Subject: moxibustion robot for our clinic catalogue

Hello,

We make treatment couches and carts and sell them by catalogue to moxibustion clinics. Their staff spend hours holding burning mugwort over patients, in the smoke. We want a six-axis robot arm on a cart that holds the burner for them, with the smoke drawn off and filtered in the cart. We expect to sell 200 a year.

Our couches are 600 mm wide and 650 mm high, with 150 mm free above the floor. With the cart alongside, the burner must reach the far edge and stay 15 to 25 mm over the skin. It burns our pressed plugs, 35 mm across and 50 mm long with an 8.3 mm hole, one per treatment. No ash or ember may fall on the patient, and no finger may reach the fire from below. The machine must light the plug and put it out by itself, also when the mains fails.

The arm carries 5 kg, burner included, on an ISO 9409-1-50-4-M6 face, so that we can offer other tools later. One press must stop all motion, and staff must then be able to lift the burner away by hand.

The cart must pass a 900 mm door, weigh under 130 kg and run on 220 V at about 600 W. Under IEC 60601-1 neither a push of 150 N nor a 10 degree slope may tip it. Changing filters must not expose the mains.

Parts and labour should stay under 12,000 euros. We are sheet-metal and machining people: no single mould or die may cost over 4,000 euros, and two fitters do all the assembly.

The designer's answer:

## What the couch and the push ask

The handset's cord on the cart's right side stands out to 199 mm from the cart's middle, so the couch's far edge lies 799 mm from the middle. With the shoulder 928 mm up and the upper arm raised 65 degrees, the elbow is 928 + 425 sin 65° = 1,313 mm high. A push of 150 N there overturns with 197 N m. The parts' volumes give about 118 kg, but nothing is weighed yet. A lighter cart tips sooner, so I count only 103 kg against tipping.

## The main choices

| Question | Taken | Weighed | Why it loses |
|---|---|---|---|
| Arm's place | 84 mm toward the couch | Centreline | An 800 mm treating radius ends 800 − 199 = 601 mm in: no slack |
| Stance | Four legs | Castors under the 352 mm body | Stems 144 mm out give 103 × 9.81 × 0.144 = 145 N m, under 197 |
| Joint sizes | Two, three of each | Small module throughout | The elbow holds about 43 N m; the small module is rated 10 |
| Joints | Bought gears and motors in own housings | Complete bought joints | The cost aim; machining is this maker's trade |
| Smoke path | Hose outside the arm | Through the joints | The smoke tube is 16 mm, the wrist's cable tube 10 mm inside |
| Lighting | Well in the deck | Igniter in the head | 80 W / 24 V = 3.3 A more through the wrist, and the fire still needs a place to go out |

## Standing on wide, low legs

The castors stand 340 mm to each side. The rear pair is 80 mm further back than symmetry would put it, because the arm stands at the rear. At 315 and 55 mm I estimate that 155 N would tip the cart in the worst position, and 155 − 9 = 146 N with a 5 kg tool, 4 N too little. The 25 mm more add 103 × 9.81 × 0.025 / 1.313 = 19 N either way. The plate's top is 115 mm up, so the legs slide under the couch. Width does the work of ballast, which the mass limit would not allow much of.

## Six joints from two modules

The large motor gives 1.5 N m through 100:1, so 150 N m at peak before losses. At 3,000 rpm the joint turns at 30 rpm, or 180 deg/s. The brakes hold 2 × 100 = 200 N m, and 40 N m in the wrist. A crossed roller bearing in each joint, 110 or 70 mm across, takes the tilting load.

I allow 3 kg for the forearm with J4, 1.6 kg each for the modules of J5 and J6, and 3.5 kg for the head with its 0.3 kg tool flange, centred 70 mm off the flange axis. A full 5 kg on the flange so makes 5.3 kg. Loads are held with the nozzle down.

| Joint | Head, N m | Full 5 kg, N m | Rated / peak |
|---|---|---|---|
| J1 | none on a level floor | none | 87 / 150 |
| J2, stretched level (estimate) | 100 | 118 | 87 / 150 |
| J3 | 9.81 × (3 × 0.3 + 3.2 × 0.45 + 3.5 × 0.57) = 43 | 53 | 87 / 150 |
| J4 | 9.81 × (3.5 × 0.172 + 1.6 × 0.102) = 7.5 | 10.5 | 10 / 28 |
| J5 | 3.5 × 9.81 × 0.07 = 2.4 | 3.6 | 10 / 28 |
| J6 | none while upright | none | 10 / 28 |

J2 is the tight one. Treatment therefore stays within 800 mm of J1, where I estimate 72 N m with the head.

The upper arm is an 85 mm tube. At its bored ends the wall is 2.5 mm and the section modulus 12,980 mm³, so 150 N m gives 11.6 MPa. Counting the eight countersinks as lost makes it about 15 MPa. A hole's edge can triple that to 45 MPa, still under the 70 MPa or so that 6063-T6 bears in fatigue.

Power and bus cores run through the hollow joints in nylon sleeves, 14 and 9 mm inside, with a slack loop under each cap.

## Keeping the ember at one height

The plug slides on an 8 mm pin, and a weight pushes it onto a grate. Its glowing end so stays 46 mm above the nozzle's mouth. Only the last 5 mm burn without the weight, which then hangs on its screws in the lid. A distance sensor and an infrared thermometer in the mouth watch the skin.

Ash slides off a gauze cone with 0.3 mm openings into a gutter. A second gauze and a slotted grille lie below; the grille is 13 mm from the burner cup. Six 3.5 mm holes (58 mm²) feed the fire's draught, and sixteen 4.5 mm holes (254 mm²) let cooling air past it.

## A well that lights and snuffs

A sprung plate covers the well. The nozzle presses it down 65.4 mm against 10 to 55 N. Near the bottom a 4 mm hot rod enters the pin's hollow foot and makes its 0.8 mm wall glow against the plug. At the end of the stroke the plate's 10 mm port shuts on the igniter's body, the blower stops and the fire goes out. A standby supply, rated for 3 minutes, lets the arm get there after a mains failure.

## Stopping, and lifting by hand

The stop button acts through a safety relay on two contactors in series, without the controller. The arm loses its 48 V and the brakes fall in. A sprung selector then frees the shoulder's or the elbow's brake while the other hand lifts the head. A freed shoulder can drop the head on the patient, so this selector must move from the cart to the last wrist joint, just above the head: both hands then carry the weight, and it stays when the tool is changed. Its seat is to be worked out, as its body is 45 mm deep and the small cap leaves 22 mm above the board. So is the way of its three 24 V cores through the tubes of J3 to J5, because the boards are dead after a stop.

## Materials and processes

| Pieces | Material | Process | What it asks |
|---|---|---|---|
| Joint housings, elbow | A356 | Sand cast, machined | 600 housings of each size a year share a pattern; the elbow's neck thickens toward its riser |
| Caps, flanges, shields, base, dome | 6061-T6 | Turned, drilled; caps and shields also milled | Mostly round shapes |
| Head body | 6061-T6 | Milled | Pockets reached from above and below, cross holes from the sides |
| Rotor shafts | C45 | Turned, milled, ground | Separate ground seats |
| Arm tubes | 6063-T6 | Extruded, sawn, bored | Constant section |
| Bands, cap rings | Silicone | Pressed | Simple two-plate moulds |
| Nozzle, chamber liner | PTFE | Turned | Thick walls |
| Burner cup, heat shield, well liner | 304 | Spun | Rounded corners |
| Frame | S235 | Laser, saw, weld, powder coat | Flat plates, box posts |
| Rear cover, filter door | DC01 | Laser, rolled corners | Constant plan |
| Front shell, deck | ABS | Vacuum-formed, routed | Draw from one side; injection moulds would break the tool limit |
| Side panels | ABS | Routed from sheet | Flat |
| Hose clamps | ASA | Printed | Lying flat, beads round the tube |

Bought: gears, bearings, motors, brakes, encoders, supplies, safety parts, blower, filters, igniter, sensors, display and castors.

## Assembly and service

The frame is welded, coated and wired, then gets its deck and front shell. Each joint is built, greased and run in on the bench as a closed module, so two fitters can work apart. Screws through access holes under the cap join it to its link; a failed joint comes off by these and the screws on its other side. The finished arm is lowered through the deck onto two dowels, then gets four M8 screws and one plug. The filters have their own door, above the cover that hides the mains. The head and hose go on last.

## Check against the brief

| Target | Verdict |
|---|---|
| Far edge, 600 mm | Met by the arm: 800 − (199 − 84) = 685 mm straight across; the hose's length there is to be worked out |
| 650 mm couch, 150 mm free below | Met: mouth about 780 mm up in the working position; legs 115 mm high |
| 15 to 25 mm over the skin | To be tested, also whether the ember warms enough from 46 + 15 = 61 to 71 mm |
| Plug size | Met: the 8.3 mm hole slides on the 8 mm pin, and 35 mm stands in a 54 mm cup |
| No ash or embers | To be tested; the gutter holds about 14 cm³, little more than one plug's ash, so it is emptied each time |
| Fingers | Met for anything over 8 mm, the grille's centre hole |
| Lights and snuffs itself, also without mains | Missed after a stop, when the ember glows on; otherwise to be tested |
| 5 kg | Missed as a continuous load: J2, stretched, and J4, by a little, exceed their rating. J4 stays under its peak, J2 only if its gear loses less than 1 − 118 / 150 = 21%, which isn't shown; J2 has almost no margin with 5 kg at 800 mm. The controller therefore keeps every tool within 800 mm, and the tool's instructions let 5 kg be centred at most 55 mm off the flange axis: J4 then holds 9.81 × (5.3 × 0.157 + 1.6 × 0.102) = 9.8 N m, just as tight and on guessed masses, so the arm's parts must be weighed before either limit is promised. Does that suit the buyer's later tools? |
| ISO face | Met in rim (63 mm), recess (31.5 mm) and four M6 on 50 mm; missed in the pin's hole, drawn at 6.02 mm, which must become 6 H7 (at most 6.012 mm) |
| One-press stop, hand lift | Stop to be tested. Hand lift missed while the selector leaves only one hand for the head; about 72 / 0.8 = 90 N plus gear drag to lift at 800 mm |
| 900 mm door | Met: 807 mm with castors turned outward, arm folded along the cart |
| 130 kg | Not shown: the 118 kg estimate leaves only 12 kg for its own error and for shutter, selector and end stops; to be weighed |
| 220 V, 600 W | Voltage met, as all three supplies take 220 V; draw to be tested |
| 150 N, 10 degrees | Missed, by estimate, with a 5 kg tool and a push at 1.5 m; otherwise to be tested: I estimate 155 + 19 = 174 N in the worst position with the head, and more than 21 degrees. A 5 kg tool costs about 9 N and leaves 174 − 9 = 165 N, a thin margin. That is at the elbow; IEC 60601-1 pushes at the highest point up to 1.5 m, which the raised arm passes. The same moment there allows 174 × 1.313 / 1.5 = 152 N, and with the tool 144 N, too little: a wider stance or a lower limit for the stretched arm must be worked out |
| Smoke filtered | To be tested: tar pad, HEPA, carbon |
| Filters away from mains | Met: the door begins 500 mm up, and the mains lie under the shelf at 460 mm |
| 200 a year, two fitters | To be tested on the first batch |
| 12,000 euros, 4,000 per tool | Not costed, which must be done before release; served by shared modules, sand casting, formed shells and printed clamps |

After a stop the ember still glows over the patient until someone lifts the head. A sprung shutter must therefore close the nozzle when the arm loses its 48 V; its room, its weight and how it spares the igniter's rod in the well are to be worked out. Joint travel is limited by software alone, so every joint must get fixed end stops. These are missed too: with 350 degrees of travel both halves of a stop share 10 degrees, or 10 mm at a large joint's rim, and must bear 150 / 0.0585 = 2,560 N besides the arm's swing. Their shape, seats and buffers are to be worked out.

Trade-offs I accept: the dome and hose cuff shorten the last two joints' travel, and the outside hose limits where the arm may go.

Still missing from the model that follows:

- Needed before release: shutter, selector on the wrist, end stops, 6 H7 pin hole, the answer to a push at 1.5 m.

design.py (build123d, millimetres) builds the pieces and their assembly, and ends with product, the parts list, where each made piece names the folder of its shop programs. Its other words: bodies: what moves as one, the first standing still; joins: how the copies of a body hold; joints: a tree, each at 0 in the pose drawn; stops: copies that meet at the end of a range; couples: gears, screws, belts and cables; springs: their two ends; cables: drawn only; order: each copy with the way it comes from, and how far; show: about six seconds of the product at work; yearly: how many are made in a year; spec: the ratings, loads, sizes and flows of such a product; drives: what moves each axis; tools: tool points with their payload; tolerances: datums, sizes and fits that matter, by piece. Part 1 of 5:

FILE: design.py
"""Moxibustion therapy robot: a six-axis arm on a cart holds a burner over the patient, and a hose draws its smoke to filters."""

import math
from collections import defaultdict, namedtuple
from functools import cache
from types import SimpleNamespace as Sizes

from build123d import *


# ---------------------------------------------------------------- sizes: arm
ARM_AT = (84, 205, 928)  # where J1 and J2 cross
UPPER_ARM, FOREARM = 425, 395
SWING, LIFT, DROP, TIP, HEAD_TURN = 13, 65, -48, -3, -10  # arm plane from x; upper arm, forearm and J5 from level; head from J5

# Joint modules. Heights run along the axis from the output face
LARGE = Sizes(
    name="Large", d=117, mouth=11, out=71, branch=67, end=131, top=151, crown=96, slope=5, marks=(0,),
    screw=4, count=12, first=0, ring=102, spline_ring=77, thread=8.2, pilot=70, pocket=18.5, access=7.5, dowel_at=75, held_at=(15, 105, 195, 285), clock=LIFT - 90,
    gear=110, rim=117, skirt_bore=111, hat_bore=90, race_bore=88, spline=85, wave=60, flange=5, hat=8, race=28, seat=29, skirt=33.5, web=39, floor=52,
    shaft=25, shaft_bore=19, flat=11.2, hub=28, bearing=37, width=7, preload=160, spring_bore=30, seal=32, hub_seal=4, tube=18, tube_bore=15, tube_seat=17, tube_bearing=23,
    stator=90, stator_at=57, stator_length=26, rotor=56, shoulder=86,
    room=110, room_at=89, shield=94, boss=4.5, corner=8.5, small_screw=3, cap_ring=105, shield_ring=99.6, ears=(75, 165, 195, 285), pillar_ring=80, pillar=26,
    brake=62, brake_length=13, brake_ring=54, window=(10.5, 15), lead_at=37.75, board=94, board_bore=19, eye_at=20,
    output_screw=35, spline_screw=30, shield_screw=12, brake_screw=30, cap_screw=20, power_core=2.3, motor_core=1.9,
    rated=87, peak=150)
SMALL = Sizes(
    name="Small", d=80, mouth=1, out=59, branch=43, end=101, top=119, crown=68, slope=2.5, marks=(0, 90, 270),
    screw=3, count=8, first=22.5, ring=64, spline_ring=44, thread=5.8, pilot=48, pocket=13.5, access=6, dowel_at=90, held_at=(0, 180), clock=0,
    gear=70, rim=73, skirt_bore=74, hat_bore=55, race_bore=53, spline=50, wave=35, flange=4, hat=6, race=20, seat=21, skirt=24, web=27, floor=37,
    shaft=20, shaft_bore=15, flat=8.7, hub=22.5, bearing=27, width=4, preload=50, spring_bore=23.6, seal=26, hub_seal=3, tube=14, tube_bore=10, tube_seat=12, tube_bearing=18,
    stator=52, stator_at=41, stator_length=18, rotor=30, shoulder=50.4,
    room=72, room_at=65, shield=68, boss=3.5, corner=5.5, small_screw=2.5, cap_ring=70, shield_ring=62, ears=(80, 180, 280), pillar_ring=46, pillar=25,
    brake=40, brake_length=11, brake_ring=34, window=(7, 12), lead_at=21.5, board=62, board_bore=11, eye_at=15,
    output_screw=25, spline_screw=20, shield_screw=8, brake_screw=25, cap_screw=16, power_core=1.5, motor_core=1.4,
    rated=10, peak=28)
RATIO, JOINT_SPEED = 100, 180
SPIGOT, SLIP, BOND, SNUG = 2.5, 0.04, 0.06, 0.02  # length of a pilot; play of a pilot, of a bonded seat, and of what centres the gear or an encoder
RING_GRIP, RING_PLAY, TUBE_GRIP, DOWEL_GRIP = 0.005, 0.01, 0.04, 0.02  # a bearing's inner ring is tight and its outer ring slides
LEAD_IN, FELT = 0.5, 1.5  # the chamfer at the mouth of every seat; the gap seal before it is squeezed
EDGE_BREAK, PLATE_BREAK = 0.4, 0.5  # on cut edges that a hand meets, and on those of the base plate
CAP_RING, CAP_SINK, CAP_ROOF, SPRING_ROOM, BOARD = 3, 8, 2.5, 0.8, 1.6
SEAL, CIRCLIP, CIRCLIP_GROOVE, RING, ENCODER, TUBE_BEARING, PLATE = 4, 1.2, 1.3, 2, 7, 4, 2.5  # widths along the axis; the circlips are DIN 471
LINK_DOWEL, DOWEL_SUNK, DOWEL_HOLE = (3, 8), 5, 3.1
MARK_WIDTH, MARK_DEPTH, MARK_LENGTH = 1.6, 0.8, 3.5  # the zero marks
CAP_ANGLES, PILLAR_ANGLES, BRAKE_ANGLES = (45, 135, 225, 315), (45, 135, 225, 315), (0, 120, 240)
BASE_CLOCK, ELBOW_CLOCK, TOOL_CLOCK = SWING - 90, 180 + LIFT - DROP, -HEAD_TURN  # in the working pose each output screw lies under an access hole

BASE_HEIGHT, BASE_BORE, BASE_RING, BASE_ROOM = 81, 84, 100, 20  # the base passes the deck's opening and is bolted from below
SOCKET_PLATE, SOCKET_PLATE_RING, ARM_SOCKET, ARM_PLUG = 2, 77, 23, 45  # the M23 connector under the base
UPPER_TUBE_D, FORE_TUBE_D, TUBE_WALL, SEAT_WALL = 85, 80, 3, 2.5  # the tubes are bored at both ends
FLANGE_D, FLANGE_THICK, FLANGE_LENGTH, FLANGE_SCREWS_AT = 112, 5, 45, 37
BAND_RIM, BAND_LENGTH, BAND_NECK = 10, 25, 92
ELBOW_DEPTH, ELBOW_TAIL, ELBOW_ROUND, ELBOW_WALL, ELBOW_FACE = 111, 68, 40, 5, 14
ELBOW_NECK_WALL, ELBOW_FED_AT = 7.5, 86  # the neck's wall grows to this under its riser, so that it freezes from the bend outward
ELBOW_REACH, ELBOW_SPIGOT, ADAPTER_COLLAR, ADAPTER_LENGTH, FORE_SCREWS_AT = 96, 22, 16, 35, 10
UPPER_TUBE = UPPER_ARM - 2 * (LARGE.branch + FLANGE_THICK)
FORE_TUBE = FOREARM - ELBOW_REACH - SMALL.branch - ADAPTER_COLLAR
TOOL_LENGTH, TOOL_RIM, TOOL_RING, TOOL_RECESS, TOOL_PIN, TOOL_BORE = 41, 63, 50, 31.5, 6, 16  # ISO 9409-1-50-4-M6
HOSE, CLAMP_WIDTH, CLAMP_WALL, CLAMP_LUG, CLAMP_SLIT, CLAMP_SCREW_AT, EYE_AT, EYE_D = 19, 18, 3.5, 7.5, 1, 7, 16, 27
UPPER_EYE_AT, EYE_BLEND = 22, 5  # the upper arm's eyes hold the hose clear of the grey bands
HEAD_SUNK, NUT_SUNK = 3, 4  # in the clamps' lugs

# ---------------------------------------------------------------- sizes: head (from the tool flange's face, +x toward the burner)
BURNER, HEAD_NECK, HEAD_D = 105, 92, 112
HEAD_TOP, HEAD_STEP, HEAD_UNDER, HEAD_BOTTOM, HEAD_SPLIT = 39, -2, -37, -55, 48
HEAD_POCKET, HEAD_SEAT, HEAD_BOSS, HEAD_FLOOR, CHAMBER, COLLAR_D, COLLAR_TOP = 82, 3, 70, -8, 90, 98, 60
NOZZLE_D, NOZZLE_BORE, NOZZLE_FLANGE, NOZZLE_RIM, NOZZLE_LENGTH, NOZZLE_RING = 92, 84, 114, 7, 75, 101
NOZZLE_LIP, NOZZLE_SLEEVE, NOZZLE_SINK = (78, 2.5), (5, 5), 7.6  # diameter and height; steel sleeves take the screws' pull
DOME_D, DOME_HEIGHT, DOME_ROUND, DOME_WALL, CATCH_CAP, COVER_EDGE = 106, 52, 22, 3.8, 30, 2
DOME_SCREW, DOME_CATCH, HOSE_EYE = (-80, 44.5), (200, 54.5), (-108, 35)  # angle and height
CATCH_BALL, CATCH_SEAT = 5, 3.5
SMOKE_D, SMOKE_AT, SMOKE_END, CUFF_PAST = 16, -24, -64, 2
COVER_WALL, COVER_FLOOR, COVER_SCREWS = 8, 4, ((34, -45), (34, 45))
HEAD_BOARD, HEAD_BOARD_AT, HEAD_BOARD_HOLES, SPACER = (54, 24), (14, 21.5), ((-23, -7), (12, 7)), 8
LOBE_RING, LOBE_WIDTH, LOBE_TOP, LOBES = 93, 11, -2, ((-32, 32), (58, 122), (148, 160), (200, 212), (238, 302))  # air between the head and the liner
LEAD_ANGLE, LEAD_HOLE, LEAD_HOLE_AT, LEAD_NOTCH, LEAD_PITCH = 154, 9, (21, -29), (8, 5), 3  # the way of the sensors' leads
SENSOR_RING, SENSOR_LEAN, SENSOR_LEDGE, SENSOR_THREAD, SENSOR_BODY, RING_HOLES = 65, 20, 7, 8, 6, 14  # in the nozzle's mouth
GUARD_AT, GUARD_WINDOW, GUARD_SLOTS, GUARD_SLOT, ROD_WAY = 10, 44, (15, 26.5, 38), 4.5, 8  # above the mouth; the rings of slots, and the igniter's way
SHIELD_NECK, SHIELD_D, SHIELD_VENTS = (50, 7), 62, 8
LINER_BORE, LINER_TOP, LEDGE_AT, CUP_D, CUP_DEPTH, CUP_FLANGE, SPUN = 80, 2, -47, 54, 58, 70, 0.8
BYPASS, BYPASS_COUNT, METERING, METERING_COUNT = 4.5, 16, 3.5, 6  # a sixth of the draught passes the fire, and the rest cools its smoke
SLEEVE_D, SLEEVE_WALL, SLEEVE_LENGTH, HOLDER_D, HOLDER_HUB, HOLDER_GRIP = 66, 1, 49, 62, 29, 50
BURNER_RING, BURNER_MOUTH, BURNER_GRIP, BURNER_GRIP_AT = 4, 58, (12, 74), 38
LID_AT, CUP_AT, MOUTH = LEDGE_AT + SPUN + SLEEVE_LENGTH + BURNER_RING, LEDGE_AT + SPUN - CUP_DEPTH, HEAD_BOTTOM - NOZZLE_LENGTH
GAUZE, FINE_WEAVE, OPEN_WEAVE = 0.25, (0.3, 0.12), (0.6, 0.12)  # thickness; opening and wire
SCREEN_D, GRATE, GRATE_AT, GRATE_HUB, GRATE_BARS = 60, 1, 19, 12, (6, 2.5)
ASH_CONE, GUTTER = 32, 10  # the gutter round the cone holds a plug's ash, 14 cm3
MOXA_D, MOXA_LENGTH, WEIGHT, WEIGHT_RODS, WEIGHT_ROD = 35, 50, (38, 5), 29, 90
PIN_D, PIN_LENGTH, PIN_FOOT, PIN_BORE, PIN_CLIP = 8, 88, 3, (6.4, 20), (7.6, 0.9, 0.8)  # the clip is DIN 471: groove, its width, thickness

# ---------------------------------------------------------------- sizes: cart
HALF_WIDTH, FRONT, REAR, FRONT_CORNER, REAR_CORNER, SHELL = 175, -322, 360, 74, 100, 3
DECK_AT, DECK_TILT, DECK_EDGE, SKIRT, SEAM = (0, 35, 833), 3, (70, 44), 41, -196  # skirt and seam are measured on the deck
COLLAR_AT, COLLAR_SLOPE = (-245, 720), 58  # the ledge that runs round under the display pod
POD_AT, POD_TILT, POD, POD_EDGE = (0, -236, 792), 34, (160, 82, 51), 8
SCREEN, SCREEN_BOW, SCREEN_CORNER, DISPLAY = (254, 152), 8, 52, (165, 100)
BUTTONS, BUTTON_D, STOP_D = ((-206, 786), (-238, 760)), 19, 22
WELL_AT, WELL_RIM, WELL_STEP, WELL_BORE, WELL_SPIGOT, WELL_RING, WELL_FLANGE, WELL_DROP, WELL_DEPTH = -44, 188, 150, 118, 142, 133, 152, 8.4, 100
WELL_HEIGHTS, WELL_FOOT = (3, 4.5, 7.5), 176  # of the gap under the rim, of its inner ring and of its outer ring
LINER_D, WELL_PLATE, WELL_SKIRT, WELL_WEB, WELL_PORT, WELL_PAD = 122, 8, 30, (3, 6), 10, (70, 96, 4)  # the sprung plate that shuts the well; its web lies between these depths
WELL_SPRING = Sizes(wire=2, outer=32, active_coils=7.5, free_length=108, fitted_length=WELL_DEPTH - WELL_WEB[1])  # 10 N at rest, 55 N right down
IGNITER_BODY, IGNITER_ROD, IGNITER_WASHER = (26, 27), (4, 62), 1.6  # the washers as squeezed
WELL_STROKE = WELL_SPRING.fitted_length - IGNITER_WASHER - IGNITER_BODY[1]
ARM_HOLE = 121
PANEL, PANEL_PLAY, PANEL_OUTLINE = 5, 0.5, ((-250, 0), (-250, 692, 70), (-128, 783, 60), (255, 803, 4), (255, 0))  # y, z and radius; 0 is the lower edge
GRIP_AT, GRIP, GRIP_TILT, GRIP_DEPTH = (-163, 669), (128, 42), 42, 24
HOLDER_AT, HOLDER, HOLDER_POCKET, HOLDER_WALL, HOLDER_SCREWS, SOCKET_AT = (186, 615), (54, 20, 130), 58, 3, (76, 112), (176, 596)
# Frame and equipment
CASTOR_HEIGHT, CASTORS, BASE_PLATE, BASE_PLATE_AT, LEG = 100, (340, 305), (352, 690, 15), 19, 64  # the legs reach under the couch
LEG_SWEEP = 80  # the rear castors stand so much further back, as the arm does
POST, POST_WALL, POST_ROWS, SHELF_TOP, SHELF, SHELF_SPAN, ARM_PLATE, ARM_PLATE_SPAN = 30, 4, (-60, 235), 460, 4, (-308, 346), 10, (-80, 284)
POST_X = HALF_WIDTH + 1 - PANEL - POST / 2
FLOOR = CASTOR_HEIGHT + BASE_PLATE[2]
MOUNT = ARM_AT[2] - LARGE.out - BASE_HEIGHT
HEM, MAGNETS = FLOOR + 2, ((0, 730), (1, 730), (1, 600))  # a magnet's row of posts and height
FRONT_ROW, FRONT_POST, FRONT_POST_TOP, RAIL, POD_POSTS = POD_AT[1], (20, 2), 670, (332, 30, 5), (-97, 97)  # behind the panels' front edges, and under the pod; the post's depth and wall
POST_SCREWS, FRONT_POST_SCREWS = (160, 300), (160, 320, 480)
PANEL_SCREWS = [(y, z) for y in POST_ROWS for z in POST_SCREWS] + [(FRONT_ROW, z) for z in FRONT_POST_SCREWS]
HOOKS = ((POST_ROWS[0] + POST / 2, GRIP_AT[1]), (FRONT_ROW + FRONT_POST[0] / 2, 575))  # a post's rear face, and the height
AIR_INLETS, AIR_INLET = [(-150, low + 14 * k) for low in (190, 478) for k in range(5)], (80, 6)  # in the left panel, beside the supplies and the controller
FAN, FAN_AT, FAN_SCREWS, BLOWER_OUTLET, EXHAUST_D = (120, 25), 324, 105, (50, 95, -23), 35
HOOK_HIGH, HOOK_LIP, HOOK_PLAY = 50, 12, 0.6
BRACKET, BRACKET_SHEET, BRACKET_HOLES, BRACKET_FOOT, BRACKET_EYE = (120, 40, 28), 4, 80, 28, 18
DECK_POSTS = (((-90, -50), (90, -50)), ((-90, 250), (-5, 250)))
FILTER_AT, TRAY, TRAY_RIM, SHEET, TIE_RODS, GASKET, SQUEEZED, BLOWER_RING = 210, 196, 8, 1.5, (110, 70), 5, 3.5, 90  # the gaskets are closed-cell EPDM sponge
LID, LID_SIZE, LID_FLANGE, TIE_ROD = 3, (2 * TIE_RODS[0] + 22, TRAY + 20), 20, 210
FILTERS = {"Carbon filter": 98, "HEPA filter": 48, "Coarse filter": 19}  # from the bottom; each lies between two gaskets
GUIDE, GUIDE_HIGH, FILTER_SENSOR, FILTER_SENSOR_AT = TRAY + 2 * SHEET + 3, 160, 18, (-20, 265)
LID_LEVEL = SHELF_TOP + SQUEEZED + sum(high + SQUEEZED for high in FILTERS.values())
SPIGOT_AT, SPIGOT_RISE, SPIGOT_BEND, SPIGOT_RUN, SPIGOT_HOLE = (-58, 280), 32, 40, 60, 24  # an elbow from the filters' lid out through the door
DOOR_AT, DOOR_LIP, DOOR_SCREW_AT = 500, (3, 10, 20), 11  # the lip's thickness, and its height under and over the seam
STOP_AT, RELEASE_AT, INLET_AT, EARTH_AT, EARTH_STUD_AT, WAY, ARM_WAY = (-106, 745), (0, 745), 200, (0, 290), (-50, 240), 30, 70
# Bought boxes: middle, level, and width, length and height; ears at both ends take the screws
UNITS = {"Arm supply": ((70, -130), FLOOR, (127, 250, 41)), "Standby supply": ((-68, -120), FLOOR, (130, 270, 140)), "Auxiliary supply": ((-84, 165), FLOOR, (105, 218, 41)),
         "Contactor": ((115, 70), FLOOR, (45, 80, 75)), "Contactor-2": ((68, 70), FLOOR, (45, 80, 75)), "Brake chopper": ((7, 87), FLOOR, (70, 80, 40)), "Arm fuse": ((105, 165), FLOOR, (36, 40, 50)),
         "Relay module": ((35, 200), FLOOR, (60, 80, 30)), "Mains terminal": ((105, 255), FLOOR, (40, 60, 30)),
         "Buffer battery": ((-108, -8), SHELF_TOP, (56, 70, 100)), "Safety relay": ((112, 20), SHELF_TOP, (45, 60, 95)),
         "Controller": ((0, -165), SHELF_TOP, (245, 180, 45)), "Computer": ((0, 15), SHELF_TOP, (150, 110, 45))}
WINDOWS, WINDOW_RIM = ("Standby supply", "Controller", "Computer"), 18  # these boxes cover a window in the plate that they stand on

# ---------------------------------------------------------------- holes and sketches
PITCH = {2: 0.4, 2.5: 0.45, 3: 0.5, 4: 0.7, 5: 0.8, 6: 1, 8: 1.25, 12: 1.75}
CORE = {2: 1.6, 2.5: 2.05, 3: 2.5, 4: 3.3, 5: 4.2, 6: 5, 8: 6.8, 12: 10.2}
CLEAR = {2.5: 2.9, 3: 3.4, 4: 4.5, 5: 5.5, 6: 6.6, 8: 9}
UP, DOWN, OUT, IN = (0, 0, 1), (0, 0, -1), (1, 0, 0), (-1, 0, 0)
FOOT = (Align.CENTER, Align.CENTER, Align.MIN)
Bore = namedtuple("Bore", "at way d depth kind blind sink", defaults=("drill", False, 0))  # kind: drill, tap, fine (tapped, pitch 1) or ream; sink: a countersink's diameter


def polar(r, angle, *rest):
    return (r * math.cos(math.radians(angle)), r * math.sin(math.radians(angle)), *rest)


def evenly(count, first=None):
    return [(180 / count if first is None else first) + 360 * k / count for k in range(count)]


def circle_of(ring, angles, z, way, *rest, **more):
    return [Bore(polar(ring / 2, a, z), way, *rest, **more) for a in angles]


def radial(d, angles, z, *rest, **more):
    return [Bore(polar(d / 2, a, z), polar(-1, a, 0), *rest, **more) for a in angles]


def moved(holes, plane):
    return [h._replace(at=tuple(plane.from_local_coords(h.at)), way=tuple(plane.from_local_coords(h.way) - plane.origin)) for h in holes]


def from_behind(holes):
    """The same through holes, from their other end."""
    return [h._replace(at=tuple(Vector(h.at) + Vector(h.way) * h.depth), way=tuple(-Vector(h.way))) for h in holes]


def drill_size(hole):
    return {"drill": hole.d, "tap": CORE.get(hole.d), "fine": hole.d - 1, "ream": round(hole.d - 0.2, 1) if hole.d < 13 else round(hole.d) - 0.5}[hole.kind]


def drilled_depth(hole):
    """A blind hole is drilled past its thread or its reamed part."""
    return hole.depth + (hole.blind and {"drill": 0, "tap": 1.6 * PITCH.get(hole.d, 0), "ream": 0.6}[hole.kind])


def drill(holes):
    """Cuts holes out of the part that is being built. Threads are plain, at their major diameter."""
    tools = []
    for h in holes:
        r, tip = h.d / 2, drill_size(h) / 2
        mouth = [(h.sink / 2, -1), (h.sink / 2, 0), (r, h.sink / 2 - r)] if h.sink else [(r, -1)]
        deep = drilled_depth(h)
        end = [(r, h.depth), *[(tip, h.depth), (tip, deep)] * (tip < r), (0, deep + tip * math.tan(math.radians(20)))] if h.blind else [(r, h.depth + 1), (0, h.depth + 1)]
        shape = Face(Wire.make_polygon([(x, 0, z) for x, z in ((0, -1), *mouth, *end)]))
        tools.append(Solid.revolve(shape, 360, Axis.Z).moved(Plane(h.at, z_dir=h.way).location))
    add(tools, mode=Mode.SUBTRACT)


def outline(*corners, plane=Plane.XY):
    """A sketch through corners (u, v). A third number rounds the corner, or chamfers it if it is negative."""
    with BuildSketch() as sketch:
        Polygon(*[c[:2] for c in corners], align=None)
        for u, v, size in (c for c in corners if len(c) > 2 and c[2]):
            corner = sketch.vertices().sort_by_distance((u, v, 0))[0]
            fillet(corner, size) if size > 0 else chamfer(corner, -size)
    face = sketch.face()
    return plane * (face if face.normal_at().Z > 0 else -face)


def profile(*corners):
    """Half the section of a round piece: corners are (diameter, z)."""
    return outline(*[(c[0] / 2, *c[1:]) for c in corners], plane=Plane.XZ)


def ring(bore, d, low, high):
    return profile((bore, low), (d, low), (d, high), (bore, high))


def lead_in(d, mouth, way):
    """The section of the chamfer on a bore that goes from the height mouth along way."""
    return profile((0, mouth - way), (d + 2 * LEAD_IN, mouth - way), (d + 2 * LEAD_IN, mouth), (d - 1, mouth + way * (LEAD_IN + 0.5)), (0, mouth + way * (LEAD_IN + 0.5)))


def round_piece(section, holes=()):
    with BuildPart() as piece:
        revolve(section, Axis.Z)
        if holes:
            drill(holes)
    return piece.part


def flat_piece(face, thickness, holes=()):
    with BuildPart() as piece:
        extrude(face, thickness)
        if holes:
            drill(holes)
    return piece.part


def pierced(face, *cuts):
    """The sketch with round holes (x, y, diameter)."""
    with BuildSketch() as sketch:
        add(face)
        for x, y, d in cuts:
            with Locations((x, y)):
                Circle(d / 2, mode=Mode.SUBTRACT)
    return sketch.sketch


def round_face(d):
    with BuildSketch() as sketch:
        Circle(d / 2)
    return sketch.sketch


def oblong(x, y, corner, at=(0, 0)):
    return outline(*[(at[0] + u * x / 2, at[1] + v * y / 2, corner) for u, v in ((-1, -1), (1, -1), (1, 1), (-1, 1))])


def marks(d, angles, plane=Plane.XY):
    """Notches in a rim."""
    with BuildSketch(plane) as sketch:
        for angle in angles:
            with Locations(polar(d / 2 - MARK_DEPTH + MARK_WIDTH / 2 + 1, angle)):
                SlotCenterToCenter(2, MARK_WIDTH, angle)
    return sketch.sketch


# ---------------------------------------------------------------- joint modules
def lobed(j):
    """The room under a cap, with the four bosses of the cap's screws."""
    with BuildSketch() as sketch:
        Circle(j.room / 2)
        with Locations(*[polar(j.cap_ring / 2, a) for a in CAP_ANGLES]):
            Circle(j.boss, mode=Mode.SUBTRACT)
        fillet([v for v in sketch.vertices() if abs(v.Y) > 1], j.corner)
    return sketch.sketch


def branch_plane(j):
    return Plane((j.branch, 0, j.out), x_dir=UP, z_dir=OUT)


def face_holes(j, clock, z=0):
    """The screw ring and the dowel's seat of every face that takes a joint's output or a tube."""
    return (circle_of(j.ring, evenly(j.count, j.first + clock), z, DOWN, j.screw, j.thread, "tap", True)
            + circle_of(j.ring, [j.dowel_at + clock], z, DOWN, LINK_DOWEL[0] - DOWEL_GRIP, DOWEL_SUNK, "ream", True))


def ring_holes(j, z, depth, clock=0):
    return circle_of(j.ring, evenly(j.count, j.first + clock), z, DOWN, CLEAR[j.screw], depth)


def dowel_hole(j, depth, clock=0, blind=False):
    return circle_of(j.ring, [j.dowel_at + clock], 0, UP, DOWEL_HOLE, depth, blind=blind)


def bearing_levels(j):
    """Undersides of the rotor's two bearings."""
    return j.floor - 0.5 - j.width, j.stator_at + j.stator_length + 1


def housing_holes(j):
    """Holes from the output end, the cap end and the branch. The access holes let the closed module be screwed to its link."""
    return (circle_of(j.spline_ring, evenly(j.count), j.web, UP, CLEAR[j.screw], j.floor - j.web) + circle_of(j.ring, evenly(j.count, j.first), j.skirt, UP, j.access, j.room_at - j.skirt),
            circle_of(j.cap_ring, CAP_ANGLES, j.end, DOWN, j.small_screw, 3 * j.small_screw + 0.5, "tap", True)
            + circle_of(j.shield_ring, j.ears, j.room_at, DOWN, j.small_screw, 2.6 * j.small_screw, "tap", True),
            moved(face_holes(j, j.clock), branch_plane(j)))


def housing_bores(j):
    """Diameter and floor of each bore, from the output end and from the cap end."""
    return ([(j.skirt_bore, j.skirt), (j.spline, j.web), (j.seal, j.web + 0.5 + SEAL)],
            [(j.stator, j.stator_at), (j.shoulder, j.floor), (j.bearing + RING_PLAY, bearing_levels(j)[0]), (j.shaft + 5, j.web + 0.5 + SEAL)])


def housing_mouths(j):
    """Diameter and height of each seat's mouth, from the output end and from the cap end."""
    return [(j.skirt_bore, j.mouth), (j.spline, j.skirt), (j.seal, j.web)], [(j.stator, j.room_at), (j.bearing + RING_PLAY, j.floor)]


def housing_marks(j):
    return marks(j.d, [180], Plane.XY.offset(j.mouth)), marks(j.d - 1, j.marks, branch_plane(j))


def housing(j):
    (below, above), (output_mark, branch_marks) = housing_bores(j), housing_marks(j)
    with BuildPart() as piece:
        revolve(ring(0, j.d, j.mouth, j.end), Axis.Z)
        with BuildSketch(branch_plane(j)):
            Circle(j.d / 2 - 0.5)
        extrude(amount=-j.branch)
        for d, floor in below:
            revolve(ring(0, d, 0, floor), Axis.Z, mode=Mode.SUBTRACT)
        for d, floor in above:
            revolve(ring(0, d, floor, j.end), Axis.Z, mode=Mode.SUBTRACT)
        extrude(Pos(0, 0, j.room_at) * lobed(j), j.end, mode=Mode.SUBTRACT)
        with BuildSketch(branch_plane(j)):  # the pilot's seat; it opens into the room as the cables' way
            Circle(j.pilot / 2)
        extrude(amount=-j.pocket, mode=Mode.SUBTRACT)
        for mouths, inward in zip(housing_mouths(j), (1, -1)):
            for d, mouth in mouths:
                revolve(lead_in(d, mouth, inward), Axis.Z, mode=Mode.SUBTRACT)
        revolve(branch_plane(j) * lead_in(j.pilot, 0, -1), Axis((0, 0, j.out), OUT), mode=Mode.SUBTRACT)
        extrude(output_mark, MARK_LENGTH, mode=Mode.SUBTRACT)
        extrude(branch_marks, -MARK_LENGTH, mode=Mode.SUBTRACT)
        drill(sum(housing_holes(j), []))
    return piece.part


def cap_holes(j):
    return circle_of(j.cap_ring, CAP_ANGLES, j.top - CAP_SINK, DOWN, CLEAR[j.small_screw], j.top - CAP_SINK - j.end)


def cap_section(j):
    bore = j.cap_ring - 2 * j.boss - 1
    return profile((bore, j.end), (j.d - 4, j.end), (j.d - 4, j.end + CAP_RING), (j.d, j.end + CAP_RING), (j.d, j.top - j.slope, 2), (j.crown, j.top),
                   (0, j.top), (0, j.top - CAP_ROOF), (bore, j.top - CAP_ROOF, 1))


def cap(j):
    with BuildPart() as piece:
        revolve(cap_section(j), Axis.Z)
        extrude(Pos(0, 0, j.end) * lobed(j), j.top - CAP_SINK - j.end, mode=Mode.SUBTRACT)
        with Locations(*[h.at for h in cap_holes(j)]):
            Cylinder(j.small_screw, CAP_SINK, align=FOOT, mode=Mode.SUBTRACT)
        drill(cap_holes(j))
    return piece.part


def cap_ring(j):
    """Silicone, 0.4 higher than its rebate."""
    return round_piece(ring(j.d - 4, j.d, j.end - 0.2, j.end + CAP_RING + 0.2))


def brake_at(j):
    return j.shield - 1


def encoder_at(j):
    return brake_at(j) + j.brake_length


def plate_at(j):
    return encoder_at(j) + ENCODER


def board_top(j):
    return j.shield + j.pillar + BOARD


def shaft_land(j):
    """Diameter of both ends of the rotor shaft; and from where to where the lower one reaches, on which the hub's seal runs."""
    return j.shaft - 3, j.seat - 9, j.seat - 3


def rim_top(j):
    return j.hat + 2


def hub_size(j):
    land, _, high = shaft_land(j)
    return land + 11, high - 0.5


def output_flange_section(j, stock=0):
    """Without its trough; stock lies in the tube's seat until it is bored. The hub holds the cable tube, and the seal that keeps the grease out of the hollow shaft."""
    (land, low, _), (hub, top), seal = shaft_land(j), hub_size(j), shaft_land(j)[0] + 6
    return profile((j.tube_bore, -SPIGOT, -0.8), (j.pilot - SLIP, -SPIGOT, -0.5), (j.pilot - SLIP, 0), (j.rim, 0, -EDGE_BREAK), (j.rim, rim_top(j), -EDGE_BREAK), (hub, rim_top(j)), (hub, top, -0.5),
                   (seal, top, -0.4), (seal, low + 1), (land + 2, low + 1), (land + 2, low - 1), (j.tube_seat - stock, low - 1, -0.2 - stock / 2), (j.tube_seat - stock, 0), (j.tube_bore, 0))


def trough(j):
    """Its wall centres the flexspline and the output bearing on each other."""
    with BuildSketch() as sketch:
        Circle((j.gear + SNUG) / 2)
        Circle(hub_size(j)[0] / 2, mode=Mode.SUBTRACT)
    return sketch.sketch


def module_holes(j):
    """For the screws that keep a module shut when it is off the arm."""
    return circle_of(j.ring, j.held_at, 0, UP, CLEAR[3], j.flange, sink=7.2)


def output_flange(j):
    with BuildPart() as piece:
        revolve(output_flange_section(j), Axis.Z)
        extrude(Pos(0, 0, j.flange) * trough(j), rim_top(j), mode=Mode.SUBTRACT)
        chamfer([e for e in piece.edges().filter_by_position(Axis.Z, rim_top(j) - 0.1, rim_top(j) + 0.1) if j.gear - 1 < 2 * e.radius < j.gear + 1], 0.3)
        if j.rim == j.d:
            extrude(marks(j.d, [180], Plane.XY.offset(rim_top(j))), -MARK_LENGTH, mode=Mode.SUBTRACT)
        drill(ring_holes(j, j.flange, j.flange) + dowel_hole(j, j.flange) + module_holes(j))
    return piece.part


def cable_tube_section(j):
    """Its foot is pressed into the output flange; its top carries the output's encoder ring and runs in a bearing."""
    foot, shoulder, end, tight, free = shaft_land(j)[1] - 1, encoder_at(j) + RING + 1, plate_at(j) + TUBE_BEARING, j.tube_seat + TUBE_GRIP, j.tube_seat - RING_PLAY
    return profile((j.tube_bore, 0.5), (tight, 0.5, -0.3), (tight, foot), (j.tube, foot), (j.tube, shoulder), (free, shoulder), (free, end, -0.3), (j.tube_bore, end))


def cable_tube(j):
    return round_piece(cable_tube_section(j))


def cable_sleeve(j):
    """Lines the cable tube and stands out at both ends, so that the twisting cores rub on no metal."""
    return round_piece(ring(j.tube_bore - 1, j.tube_bore - BOND, -SPIGOT - 1, board_top(j) + 0.5))


def shaft_flats(j):
    """From and to: the wave generator's flat and the brake's."""
    return (shaft_land(j)[2], j.web), (brake_at(j), encoder_at(j) + 0.5)


def circlip_groove(j):
    """Diameter, from and to."""
    return j.shaft - 2.1, j.seat - CIRCLIP_GROOVE, j.seat


def rotor_shaft_section(j, stock=0):
    """stock lies on the bearings' seats and the seals' lands until they are ground."""
    (land, low, step), (front, rear), ring_at = shaft_land(j), bearing_levels(j), shaft_flats(j)[1][1]
    end, seat, hub, collar = j.shaft - 1 - SNUG, j.shaft + RING_GRIP + stock, j.hub - SLIP, j.stator_at + 3
    return profile((j.shaft_bore, low), (land + stock, low, -0.4), (land + stock, step), (end, step, -0.3), (end, j.web), (end + 0.6, j.web), (seat, j.web + 0.9), (seat, front + j.width),
                   (hub, front + j.width), (hub, j.stator_at), (j.hub + 3, j.stator_at), (j.hub + 3, collar), (hub, collar), (hub, rear, -0.2), (seat, rear), (seat, rear + j.width + 0.2),
                   (end, rear + j.width + 1.1), (end, ring_at, -0.3), (land, ring_at), (land, ring_at + RING, -0.2), (j.shaft_bore, ring_at + RING))


def rotor_shaft(j):
    groove, low, high = circlip_groove(j)
    with BuildPart() as piece:
        revolve(rotor_shaft_section(j), Axis.Z)
        revolve(ring(groove, j.hub, low, high), Axis.Z, mode=Mode.SUBTRACT)
        for low, high in shaft_flats(j):
            with Locations((j.flat, 0, low)):
                Box(j.shaft, j.shaft, high - low, align=(Align.MIN, Align.CENTER, Align.MIN), mode=Mode.SUBTRACT)
    return piece.part


def shield_holes(j):
    low = bearing_levels(j)[1]
    return (circle_of(j.shield_ring, j.ears, j.shield, DOWN, CLEAR[j.small_screw], j.shield - j.room_at),
            circle_of(j.brake_ring, BRAKE_ANGLES, brake_at(j), DOWN, j.small_screw, brake_at(j) - low, "tap") + circle_of(j.pillar_ring, PILLAR_ANGLES, j.shield, DOWN, j.small_screw, j.shield - low, "tap"))


def shield_section(j):
    """It seats on the housing, clear of the stator. The recess in its top centres the brake."""
    low, seat = bearing_levels(j)[1], j.bearing + RING_PLAY
    lip = low + j.width + SPRING_ROOM
    return profile((seat, low, -0.4), (j.stator - SLIP, low, -0.4), (j.stator - SLIP, j.room_at), (j.room - 2, j.room_at), (j.room - 2, j.shield),
                   (j.brake + SNUG, j.shield, -0.3), (j.brake + SNUG, brake_at(j)), (j.shaft + 4, brake_at(j)), (j.shaft + 4, lip), (seat, lip))


def shield_outline(j):
    """Its ears lie between the access holes."""
    with BuildSketch() as sketch:
        Circle((j.ring - j.access) / 2 - 0.25)
        with Locations(*[polar(j.shield_ring / 2, a) for a in j.ears]):
            Circle(j.small_screw + 0.7)
        fillet([v for v in sketch.vertices() if abs(v.Y) > 1 and math.hypot(v.X, v.Y) < (j.ring - j.access) / 2], 3.5)
    return sketch.sketch


def lead_window(j):
    """The motor's plug passes through it."""
    return oblong(*j.window, 2.5, (-j.lead_at, 0))


def bearing_shield(j):
    with BuildPart() as piece:
        revolve(shield_section(j), Axis.Z)
        extrude(shield_outline(j), j.shield, mode=Mode.INTERSECT)
        extrude(lead_window(j), j.shield, mode=Mode.SUBTRACT)
        drill(sum(shield_holes(j), []))
    return piece.part


def bearing_plate_section(j):
    """Centred in the encoder, it holds the cable tube's bearing, which is bonded against its lip with retaining compound."""
    at, pilot, seat = plate_at(j), j.tube_bearing + 4, j.tube_bearing + SNUG
    return profile((seat, at - 1, -0.3), (pilot - SNUG, at - 1, -0.3), (pilot - SNUG, at), (j.brake, at), (j.brake, at + PLATE), (pilot, at + PLATE), (pilot, at + TUBE_BEARING, -0.3),
                   (j.tube_seat + 3, at + TUBE_BEARING), (j.tube_seat + 3, at + TUBE_BEARING - 1), (seat, at + TUBE_BEARING - 1))


def bearing_plate(j):
    return round_piece(bearing_plate_section(j), brake_holes(j, plate_at(j) + PLATE, PLATE))


def board_holes(j):
    return [polar(j.pillar_ring / 2, a, j.small_screw + 0.2) for a in PILLAR_ANGLES]


def drive_board(j):
    return flat_piece(pierced(round_face(j.board), (0, 0, j.board_bore), *board_holes(j)), BOARD)


# Bought parts of a module, without teeth, rollers and windings
def flexspline(j):
    return round_piece(profile((j.hat_bore, j.flange), (j.gear, j.flange), (j.gear, j.hat), (j.wave + 1.2, j.hat), (j.wave + 1.2, j.web - 0.5), (j.wave, j.web - 0.5),
                               (j.wave, j.hat - 0.6), (j.hat_bore, j.hat - 0.6)),
                       ring_holes(j, j.hat, j.hat - j.flange) + circle_of(j.ring, j.held_at, j.hat, DOWN, CLEAR[3], j.hat - j.flange))


def raceway(j, play):
    middle = (j.hat + j.race) / 2
    return [(j.race_bore + play, middle - 2), (j.race_bore + 4 + play, middle), (j.race_bore + play, middle + 2)]


def module_threads(j):
    return circle_of(j.ring, j.held_at, j.hat, UP, 3, 8, "tap", True)


def outer_race(j):
    return round_piece(profile((j.gear, j.hat), (j.race_bore + 0.1, j.hat), *raceway(j, 0.1), (j.race_bore + 0.1, j.race), (j.gear, j.race)), ring_holes(j, j.race, j.race - j.hat) + module_threads(j))


def race_threads(j):
    return circle_of(j.spline_ring, evenly(j.count), j.seat, DOWN, j.screw, 2 * j.screw + 1, "tap", True)


def inner_race(j):
    bore, low = j.wave + 4, j.hat + 1
    return round_piece(profile((bore, low), (j.race_bore, low), *raceway(j, 0), (j.race_bore, j.seat + 1), (j.spline, j.seat + 1), (j.spline, j.seat), (bore, j.seat)), race_threads(j))


def circular_spline(j):
    return round_piece(profile((j.wave + 1.4, j.seat), (j.spline - SNUG, j.seat, -0.3), (j.spline - SNUG, j.web, -0.3), (j.wave + 1.4, j.web)),
                       circle_of(j.spline_ring, evenly(j.count), j.web, DOWN, CLEAR[j.screw], j.web - j.seat))


def keyed_disc(j, d, low, high):
    """A hub that sits on a flat of the rotor shaft."""
    with BuildSketch(Plane.XY.offset(low)) as sketch:
        Circle(j.shaft / 2 - 0.5)
        split(bisect_by=Plane.YZ.offset(j.flat + 0.02), keep=Keep.BOTTOM)
    with BuildPart() as piece:
        revolve(ring(0, d, low, high), Axis.Z)
        extrude(sketch.sketch, high - low, dir=UP, mode=Mode.SUBTRACT)
    return piece.part


def wave_generator(j):
    with BuildPart() as piece:
        add(keyed_disc(j, j.wave - 0.2, j.seat, j.web))
        revolve(ring(j.shaft + 1, j.wave, j.web - 1, j.web), Axis.Z, mode=Mode.SUBTRACT)
    return piece.part


def retaining_ring(groove, d, thick, top):
    """Without its lugs."""
    with BuildPart() as piece:
        revolve(ring(groove, d, top - thick, top), Axis.Z)
        with Locations((groove / 2, 0, top)):
            Box(d - groove + 2, 2, 2 * thick, mode=Mode.SUBTRACT)
    return piece.part


def circlip(j):
    groove, _, high = circlip_groove(j)
    return retaining_ring(groove, groove + 5.6, CIRCLIP, high)


def stator(j):
    low, high, bore, back = j.stator_at, j.stator_at + j.stator_length, j.rotor + 1, j.stator - BOND
    return round_piece(profile((bore + 3, low), (back, low, -0.3), (back, high - 4), (back - 5, high - 4), (back - 5, high, 1), (bore + 3, high, 1), (bore + 3, high - 4), (bore, high - 4), (bore, low + 4), (bore + 3, low + 4)))


def rotor(j):
    return round_piece(ring(j.hub, j.rotor, j.stator_at + 3, j.stator_at + j.stator_length - 3))


def bearing_ring(bore, d, width, outer):
    parting, middle, half = bore + 0.32 * (d - bore) + 0.4 * outer, width / 2, 0.4 if outer else 0.43
    track = [(parting, width), (parting, middle + half), (parting - 1, middle + half), (parting - 1, middle - half), (parting, middle - half), (parting, 0)]
    return round_piece(profile(*[(d, 0, -0.3), (d, width, -0.3)] if outer else [(bore, 0), (bore, width)], *track))


def rotor_bearing(j, outer):
    return bearing_ring(j.shaft, j.bearing, j.width, outer)


def tube_bearing(j, outer):
    return bearing_ring(j.tube_seat, j.tube_bearing, TUBE_BEARING, outer)


def seal_ring(bore, d, width):
    """Its back lies on z = 0."""
    return round_piece(profile((bore, 0), (d, 0, -0.3), (d, width), (d - 2, width), (d - 2, 1.2), (bore, 1.2)))


def lip_seal(j):
    return seal_ring(j.shaft, j.seal, SEAL)


def hub_seal(j):
    return seal_ring(shaft_land(j)[0], shaft_land(j)[0] + 6, j.hub_seal)


def wave_spring(j):
    return round_piece(ring(j.spring_bore, j.bearing - 0.4, 0, SPRING_ROOM))


def gap_seal(j):
    """It lies in the joint's gap, and the housing squeezes it by a third."""
    return round_piece(ring(j.skirt_bore, j.d - 1, j.mouth - 1, j.mouth - 1 + FELT))


def brake_holes(j, z, depth):
    return circle_of(j.brake_ring, BRAKE_ANGLES, z, DOWN, CLEAR[j.small_screw], depth)


def brake_body(j):
    """The ring on its top centres the encoder."""
    bore, inside, low, high = j.shaft + 2, j.brake_ring - 5, brake_at(j), encoder_at(j)
    return round_piece(profile((bore, low), (j.brake, low), (j.brake, high), (inside - SNUG, high), (inside - SNUG, high + 1), (inside - 2, high + 1), (inside - 2, high), (bore, high), (bore, high - 2),
                               (inside, high - 2), (inside, high - 5.2), (bore, high - 5.2)), brake_holes(j, high, j.brake_length))


def brake_disc(j):
    return keyed_disc(j, j.brake_ring - 6, encoder_at(j) - 5.1, encoder_at(j) - 2.1)


def encoder_reader(j):
    low, high, inside, bore = encoder_at(j), plate_at(j), j.brake_ring - 5, j.tube_bearing + 4
    return round_piece(profile((inside, low), (j.brake, low), (j.brake, high), (bore, high), (bore, high - 1.2), (inside, high - 1.2)), brake_holes(j, high, ENCODER))


def motor_encoder_ring(j):
    """Both rings are bonded against a shoulder."""
    return round_piece(ring(shaft_land(j)[0] + SNUG, j.brake_ring - 8, encoder_at(j) + 0.5, encoder_at(j) + 0.5 + RING))


def output_encoder_ring(j):
    return round_piece(ring(j.tube_seat + SNUG, j.brake_ring - 8, encoder_at(j) + RING + 1, encoder_at(j) + 2 * RING + 1))


def standoff(d, length, stud):
    with BuildPart() as piece:
        with BuildSketch():
            RegularPolygon(d / 2 + 1, 6, major_radius=False)
        extrude(amount=length)
        revolve(ring(0, d, -stud, 0), Axis.Z)
        revolve(ring(0, d, length - stud - 1, length), Axis.Z, mode=Mode.SUBTRACT)
    return piece.part


def pillar(j):
    return standoff(j.small_screw, j.pillar, 6)


def lead_holder(j):
    """It takes the place of one board screw. The cores from the tube are tied in its eye, so that their twist reaches no plug."""
    bore = j.tube_bore / 2
    with BuildPart() as piece:
        with BuildSketch():
            RegularPolygon(j.small_screw / 2 + 1, 6, major_radius=False)
        extrude(amount=j.eye_at - bore / 2 - 0.5)
        revolve(ring(0, j.small_screw, -6, 0), Axis.Z)
        with BuildSketch(Plane.XZ), Locations((0, j.eye_at)):
            Circle(bore / 2 + 1.2)
            Circle(bore / 2, mode=Mode.SUBTRACT)
        extrude(amount=1.5, both=True)
    return piece.part


def make_large_housing():
    return housing(LARGE)


def make_large_cap():
    return cap(LARGE)


def make_large_cap_ring():
    return cap_ring(LARGE)


def make_large_output_flange():
    return output_flange(LARGE)


def make_large_cable_tube():
    return cable_tube(LARGE)


def make_large_rotor_shaft():
    return rotor_shaft(LARGE)


def make_large_bearing_shield():
    return bearing_shield(LARGE)


def make_large_bearing_plate():
    return bearing_plate(LARGE)


def make_large_drive_board():
    return drive_board(LARGE)


def make_small_housing():
    return housing(SMALL)


def make_small_cap():
    return cap(SMALL)


def make_small_cap_ring():
    return cap_ring(SMALL)


def make_small_output_flange():
    return output_flange(SMALL)


def make_small_cable_tube():
    return cable_tube(SMALL)


def make_small_rotor_shaft():
    return rotor_shaft(SMALL)


def make_small_bearing_shield():
    return bearing_shield(SMALL)


def make_small_bearing_plate():
    return bearing_plate(SMALL)


def make_small_drive_board():
    return drive_board(SMALL)


# ---------------------------------------------------------------- links
BASE_SECTION = profile((BASE_BORE, 0, -0.5), (LARGE.d, 0, -1), (LARGE.d, BASE_HEIGHT, -0.5), (LARGE.pilot, BASE_HEIGHT, -0.5), (LARGE.pilot, BASE_ROOM), (BASE_BORE, BASE_ROOM))
BASE_BOLTS, BASE_DOWELS = evenly(4), (90, 255)  # the dowels let it on one way only
BASE_HOLES = (circle_of(BASE_RING, BASE_BOLTS, 0, UP, 8, 17, "tap", True) + circle_of(BASE_RING, BASE_DOWELS, 0, UP, 8.03, 12, "ream", True),
              circle_of(SOCKET_PLATE_RING, evenly(3), BASE_ROOM, UP, 3, 7, "tap", True), face_holes(LARGE, BASE_CLOCK, BASE_HEIGHT))


def make_base():
    return round_piece(BASE_SECTION, sum(BASE_HOLES, []))


def socket_plate_face():
    return pierced(round_face(BASE_BORE - 0.6), (0, 0, STOP_D + 0.3), *[(*h.at[:2], CLEAR[3]) for h in BASE_HOLES[1]])


def make_socket_plate():
    return flat_piece(socket_plate_face(), SOCKET_PLATE)


def make_arm_socket():
    """Its flange lies on z = 0; its nose ends flush with the base, so that the arm can stand on a bench."""
    nose = SOCKET_PLATE - BASE_ROOM
    return round_piece(profile((0, 10), (STOP_D, 10), (STOP_D, 0), (28, 0), (28, -4), (ARM_SOCKET, -4), (ARM_SOCKET, nose, -0.5), (0, nose)))


def make_arm_plug():
    return round_piece(profile((0, 0), (ARM_SOCKET, 0), (ARM_SOCKET, 8), (27, 8, -0.5), (27, -18, -0.5), (22, -18), (22, -ARM_PLUG, -3), (0, -ARM_PLUG)))


def spigot(tube_d):
    """What goes into a link's tube."""
    return tube_d - 2 * SEAT_WALL - 0.1


def spigot_threads(tube_d, z, wall):
    return radial(spigot(tube_d), evenly(8, 0), z, 3, wall, "tap")


TUBE_FLANGE_SECTION = profile((62, -SPIGOT, -0.5), (LARGE.pilot - SLIP, -SPIGOT, -0.5), (LARGE.pilot - SLIP, 0), (FLANGE_D, 0), (FLANGE_D, FLANGE_THICK, -0.5), (spigot(UPPER_TUBE_D), FLANGE_THICK),
                              (spigot(UPPER_TUBE_D), FLANGE_LENGTH, -1), (67, FLANGE_LENGTH, -0.5), (67, 10), (62, 6))

TUBE_FLANGE_HOLES = ring_holes(LARGE, FLANGE_THICK, FLANGE_THICK, LARGE.clock), spigot_threads(UPPER_TUBE_D, FLANGE_SCREWS_AT, 6.5), dowel_hole(LARGE, FLANGE_THICK, LARGE.clock)


def make_tube_flange():
    return round_piece(TUBE_FLANGE_SECTION, sum(TUBE_FLANGE_HOLES, []))


def tube_holes(d, length, inset):
    """Countersunk, under the hose clamps"""
    return [h for z in (inset, length - inset) for h in radial(d, evenly(8, 0), z, CLEAR[3], SEAT_WALL, sink=7.2)]


def tube_section(d, length, deep):
    bore, seat = d - 2 * TUBE_WALL, d - 2 * SEAT_WALL
    return profile((seat, 0, -0.5), (d, 0), (d, length), (seat, length, -0.5), (seat, length - deep), (bore, length - deep - 1), (bore, deep + 1), (seat, deep))


UPPER_TUBE_SECTION = tube_section(UPPER_TUBE_D, UPPER_TUBE, FLANGE_LENGTH - FLANGE_THICK + 1)
FORE_TUBE_SECTION = tube_section(FORE_TUBE_D, FORE_TUBE, ELBOW_SPIGOT + 1)
UPPER_TUBE_HOLES = tube_holes(UPPER_TUBE_D, UPPER_TUBE, FLANGE_SCREWS_AT - FLANGE_THICK)
FORE_TUBE_HOLES = tube_holes(FORE_TUBE_D, FORE_TUBE, FORE_SCREWS_AT)


def make_upper_arm_tube():
    return round_piece(UPPER_TUBE_SECTION, UPPER_TUBE_HOLES)


def make_forearm_tube():
    return round_piece(FORE_TUBE_SECTION, FORE_TUBE_HOLES)


BAND_INSIDE = ((FLANGE_D - 2.4, 0), (FLANGE_D - 2.4, BAND_RIM), (UPPER_TUBE_D + 0.2, BAND_LENGTH - 1.5), (UPPER_TUBE_D + 0.2, BAND_LENGTH))


def make_flange_band():
    """Stretched over a tube flange, it hides the screws."""
    with BuildPart() as piece:
        revolve(profile(*BAND_INSIDE, (BAND_NECK, BAND_LENGTH), (LARGE.d, BAND_RIM, 3), (LARGE.d, 0)), Axis.Z)
        extrude(marks(LARGE.d, LARGE.marks), BAND_LENGTH, mode=Mode.SUBTRACT)
    return piece.part


ELBOW_END = Plane((ELBOW_REACH, 0, -LARGE.branch), x_dir=UP, z_dir=OUT)
ELBOW_ROOM = profile((0, -ELBOW_FACE), (LARGE.d - 2 * ELBOW_WALL, -ELBOW_FACE, 5), (ELBOW_TAIL - 1.6 * ELBOW_WALL, ELBOW_WALL - ELBOW_DEPTH, ELBOW_ROUND - ELBOW_WALL), (0, ELBOW_WALL - ELBOW_DEPTH))
ELBOW_HOLES = face_holes(LARGE, ELBOW_CLOCK), moved(spigot_threads(FORE_TUBE_D, FORE_SCREWS_AT, ELBOW_NECK_WALL - SEAT_WALL), ELBOW_END)


def elbow_skin(face=0, reach=ELBOW_REACH):
    with BuildPart() as piece:
        revolve(profile((0, face), (LARGE.d, face), (LARGE.d, -ELBOW_FACE, 60), (ELBOW_TAIL, -ELBOW_DEPTH, ELBOW_ROUND), (0, -ELBOW_DEPTH)), Axis.Z)
        with BuildSketch(ELBOW_END.offset(-ELBOW_REACH)):
            Circle(FORE_TUBE_D / 2)
        extrude(amount=reach)
    return piece.part


def elbow_passage(end=ELBOW_REACH + ELBOW_SPIGOT):
    """The cored way through the neck."""
    wide, narrow = FORE_TUBE_D - 2 * ELBOW_WALL, FORE_TUBE_D - 2 * ELBOW_NECK_WALL
    with BuildPart() as core:
        revolve(ELBOW_END.offset(-ELBOW_REACH) * profile((0, 0), (wide, 0), (narrow, ELBOW_FED_AT), (narrow, end), (0, end)), Axis(ELBOW_END.origin, OUT))
    return core.part


def make_elbow():
    with BuildPart() as piece:
        add(elbow_skin())
        with BuildSketch(ELBOW_END):
            Circle(spigot(FORE_TUBE_D) / 2)
        extrude(amount=ELBOW_SPIGOT)
        chamfer(piece.faces().sort_by(Axis.X)[-1].edges(), 2 * LEAD_IN)
        revolve(ELBOW_ROOM, Axis.Z, mode=Mode.SUBTRACT)
        revolve(ring(0, LARGE.pilot, -ELBOW_FACE - 1, 0), Axis.Z, mode=Mode.SUBTRACT)
        revolve(lead_in(LARGE.pilot, 0, -1), Axis.Z, mode=Mode.SUBTRACT)
        add(elbow_passage(), mode=Mode.SUBTRACT)
        drill(sum(ELBOW_HOLES, []))
    return piece.part


ADAPTER_SECTION = profile((42, -SPIGOT), (SMALL.pilot - SLIP, -SPIGOT, -0.5), (SMALL.pilot - SLIP, 0), (FORE_TUBE_D, 0, -0.5), (FORE_TUBE_D, ADAPTER_COLLAR), (spigot(FORE_TUBE_D), ADAPTER_COLLAR),
                          (spigot(FORE_TUBE_D), ADAPTER_LENGTH, -1), (56, ADAPTER_LENGTH, -0.5), (56, 11), (42, 4))
ADAPTER_HOLES = ring_holes(SMALL, ADAPTER_LENGTH, ADAPTER_LENGTH), spigot_threads(FORE_TUBE_D, ADAPTER_COLLAR + FORE_SCREWS_AT, 9.5) + dowel_hole(SMALL, DOWEL_SUNK, blind=True)


def make_wrist_adapter():
    return round_piece(ADAPTER_SECTION, sum(ADAPTER_HOLES, []))


TOOL_SECTION = profile((SMALL.pilot, 0, -0.5), (SMALL.d, 0, -0.5), (SMALL.d, -24, -2), (TOOL_RIM - SLIP, -24), (TOOL_RIM - SLIP, -TOOL_LENGTH, -0.5), (TOOL_RECESS, -TOOL_LENGTH, -0.5),
                       (TOOL_RECESS, 6 - TOOL_LENGTH), (TOOL_BORE, 6 - TOOL_LENGTH, -0.5), (TOOL_BORE, -20, -0.5), (SMALL.pilot, -20, 1))
TOOL_HOLES = (circle_of(TOOL_RING, evenly(4), -TOOL_LENGTH, UP, 6, 10, "tap", True) + [Bore((TOOL_RING / 2, 0, -TOOL_LENGTH), UP, TOOL_PIN + 0.02, 8, "ream", True)], face_holes(SMALL, TOOL_CLOCK))


def make_tool_flange():
    with BuildPart() as piece:
        revolve(TOOL_SECTION, Axis.Z)
        extrude(marks(SMALL.d, [0]), -MARK_LENGTH, mode=Mode.SUBTRACT)
        drill(sum(TOOL_HOLES, []))
    return piece.part


def clamp_outline(tube_d, eye):
    """Half a clamp, on +x of the slit. eye is how far the eye's middle stands off the tube; a strap has none."""
    r = tube_d / 2
    with BuildSketch() as sketch:
        Circle(r + CLAMP_WALL + EYE_BLEND)
        if eye:
            with Locations((r + eye, 0)):
                Circle(EYE_D / 2 + EYE_BLEND)
        offset(amount=-EYE_BLEND)  # leaves a round neck between ring and eye
        RectangleRounded(2 * CLAMP_LUG, 2 * (r + CLAMP_SCREW_AT + 4.5), 1)
        fillet([v for v in sketch.vertices() if abs(v.X - CLAMP_LUG) < 0.01 and abs(v.Y) < r + CLAMP_WALL], 1.5)
        Circle(r, mode=Mode.SUBTRACT)
        split(bisect_by=Plane.YZ.offset(CLAMP_SLIT / 2))
    return pierced(sketch.sketch, *[(r + eye, 0, HOSE + 0.5)] * bool(eye))


def clamp_holes(tube_d):
    return [Bore((CLAMP_LUG, side * (tube_d / 2 + CLAMP_SCREW_AT), CLAMP_WIDTH / 2), IN, CLEAR[3], CLAMP_LUG - CLAMP_SLIT / 2) for side in (1, -1)]
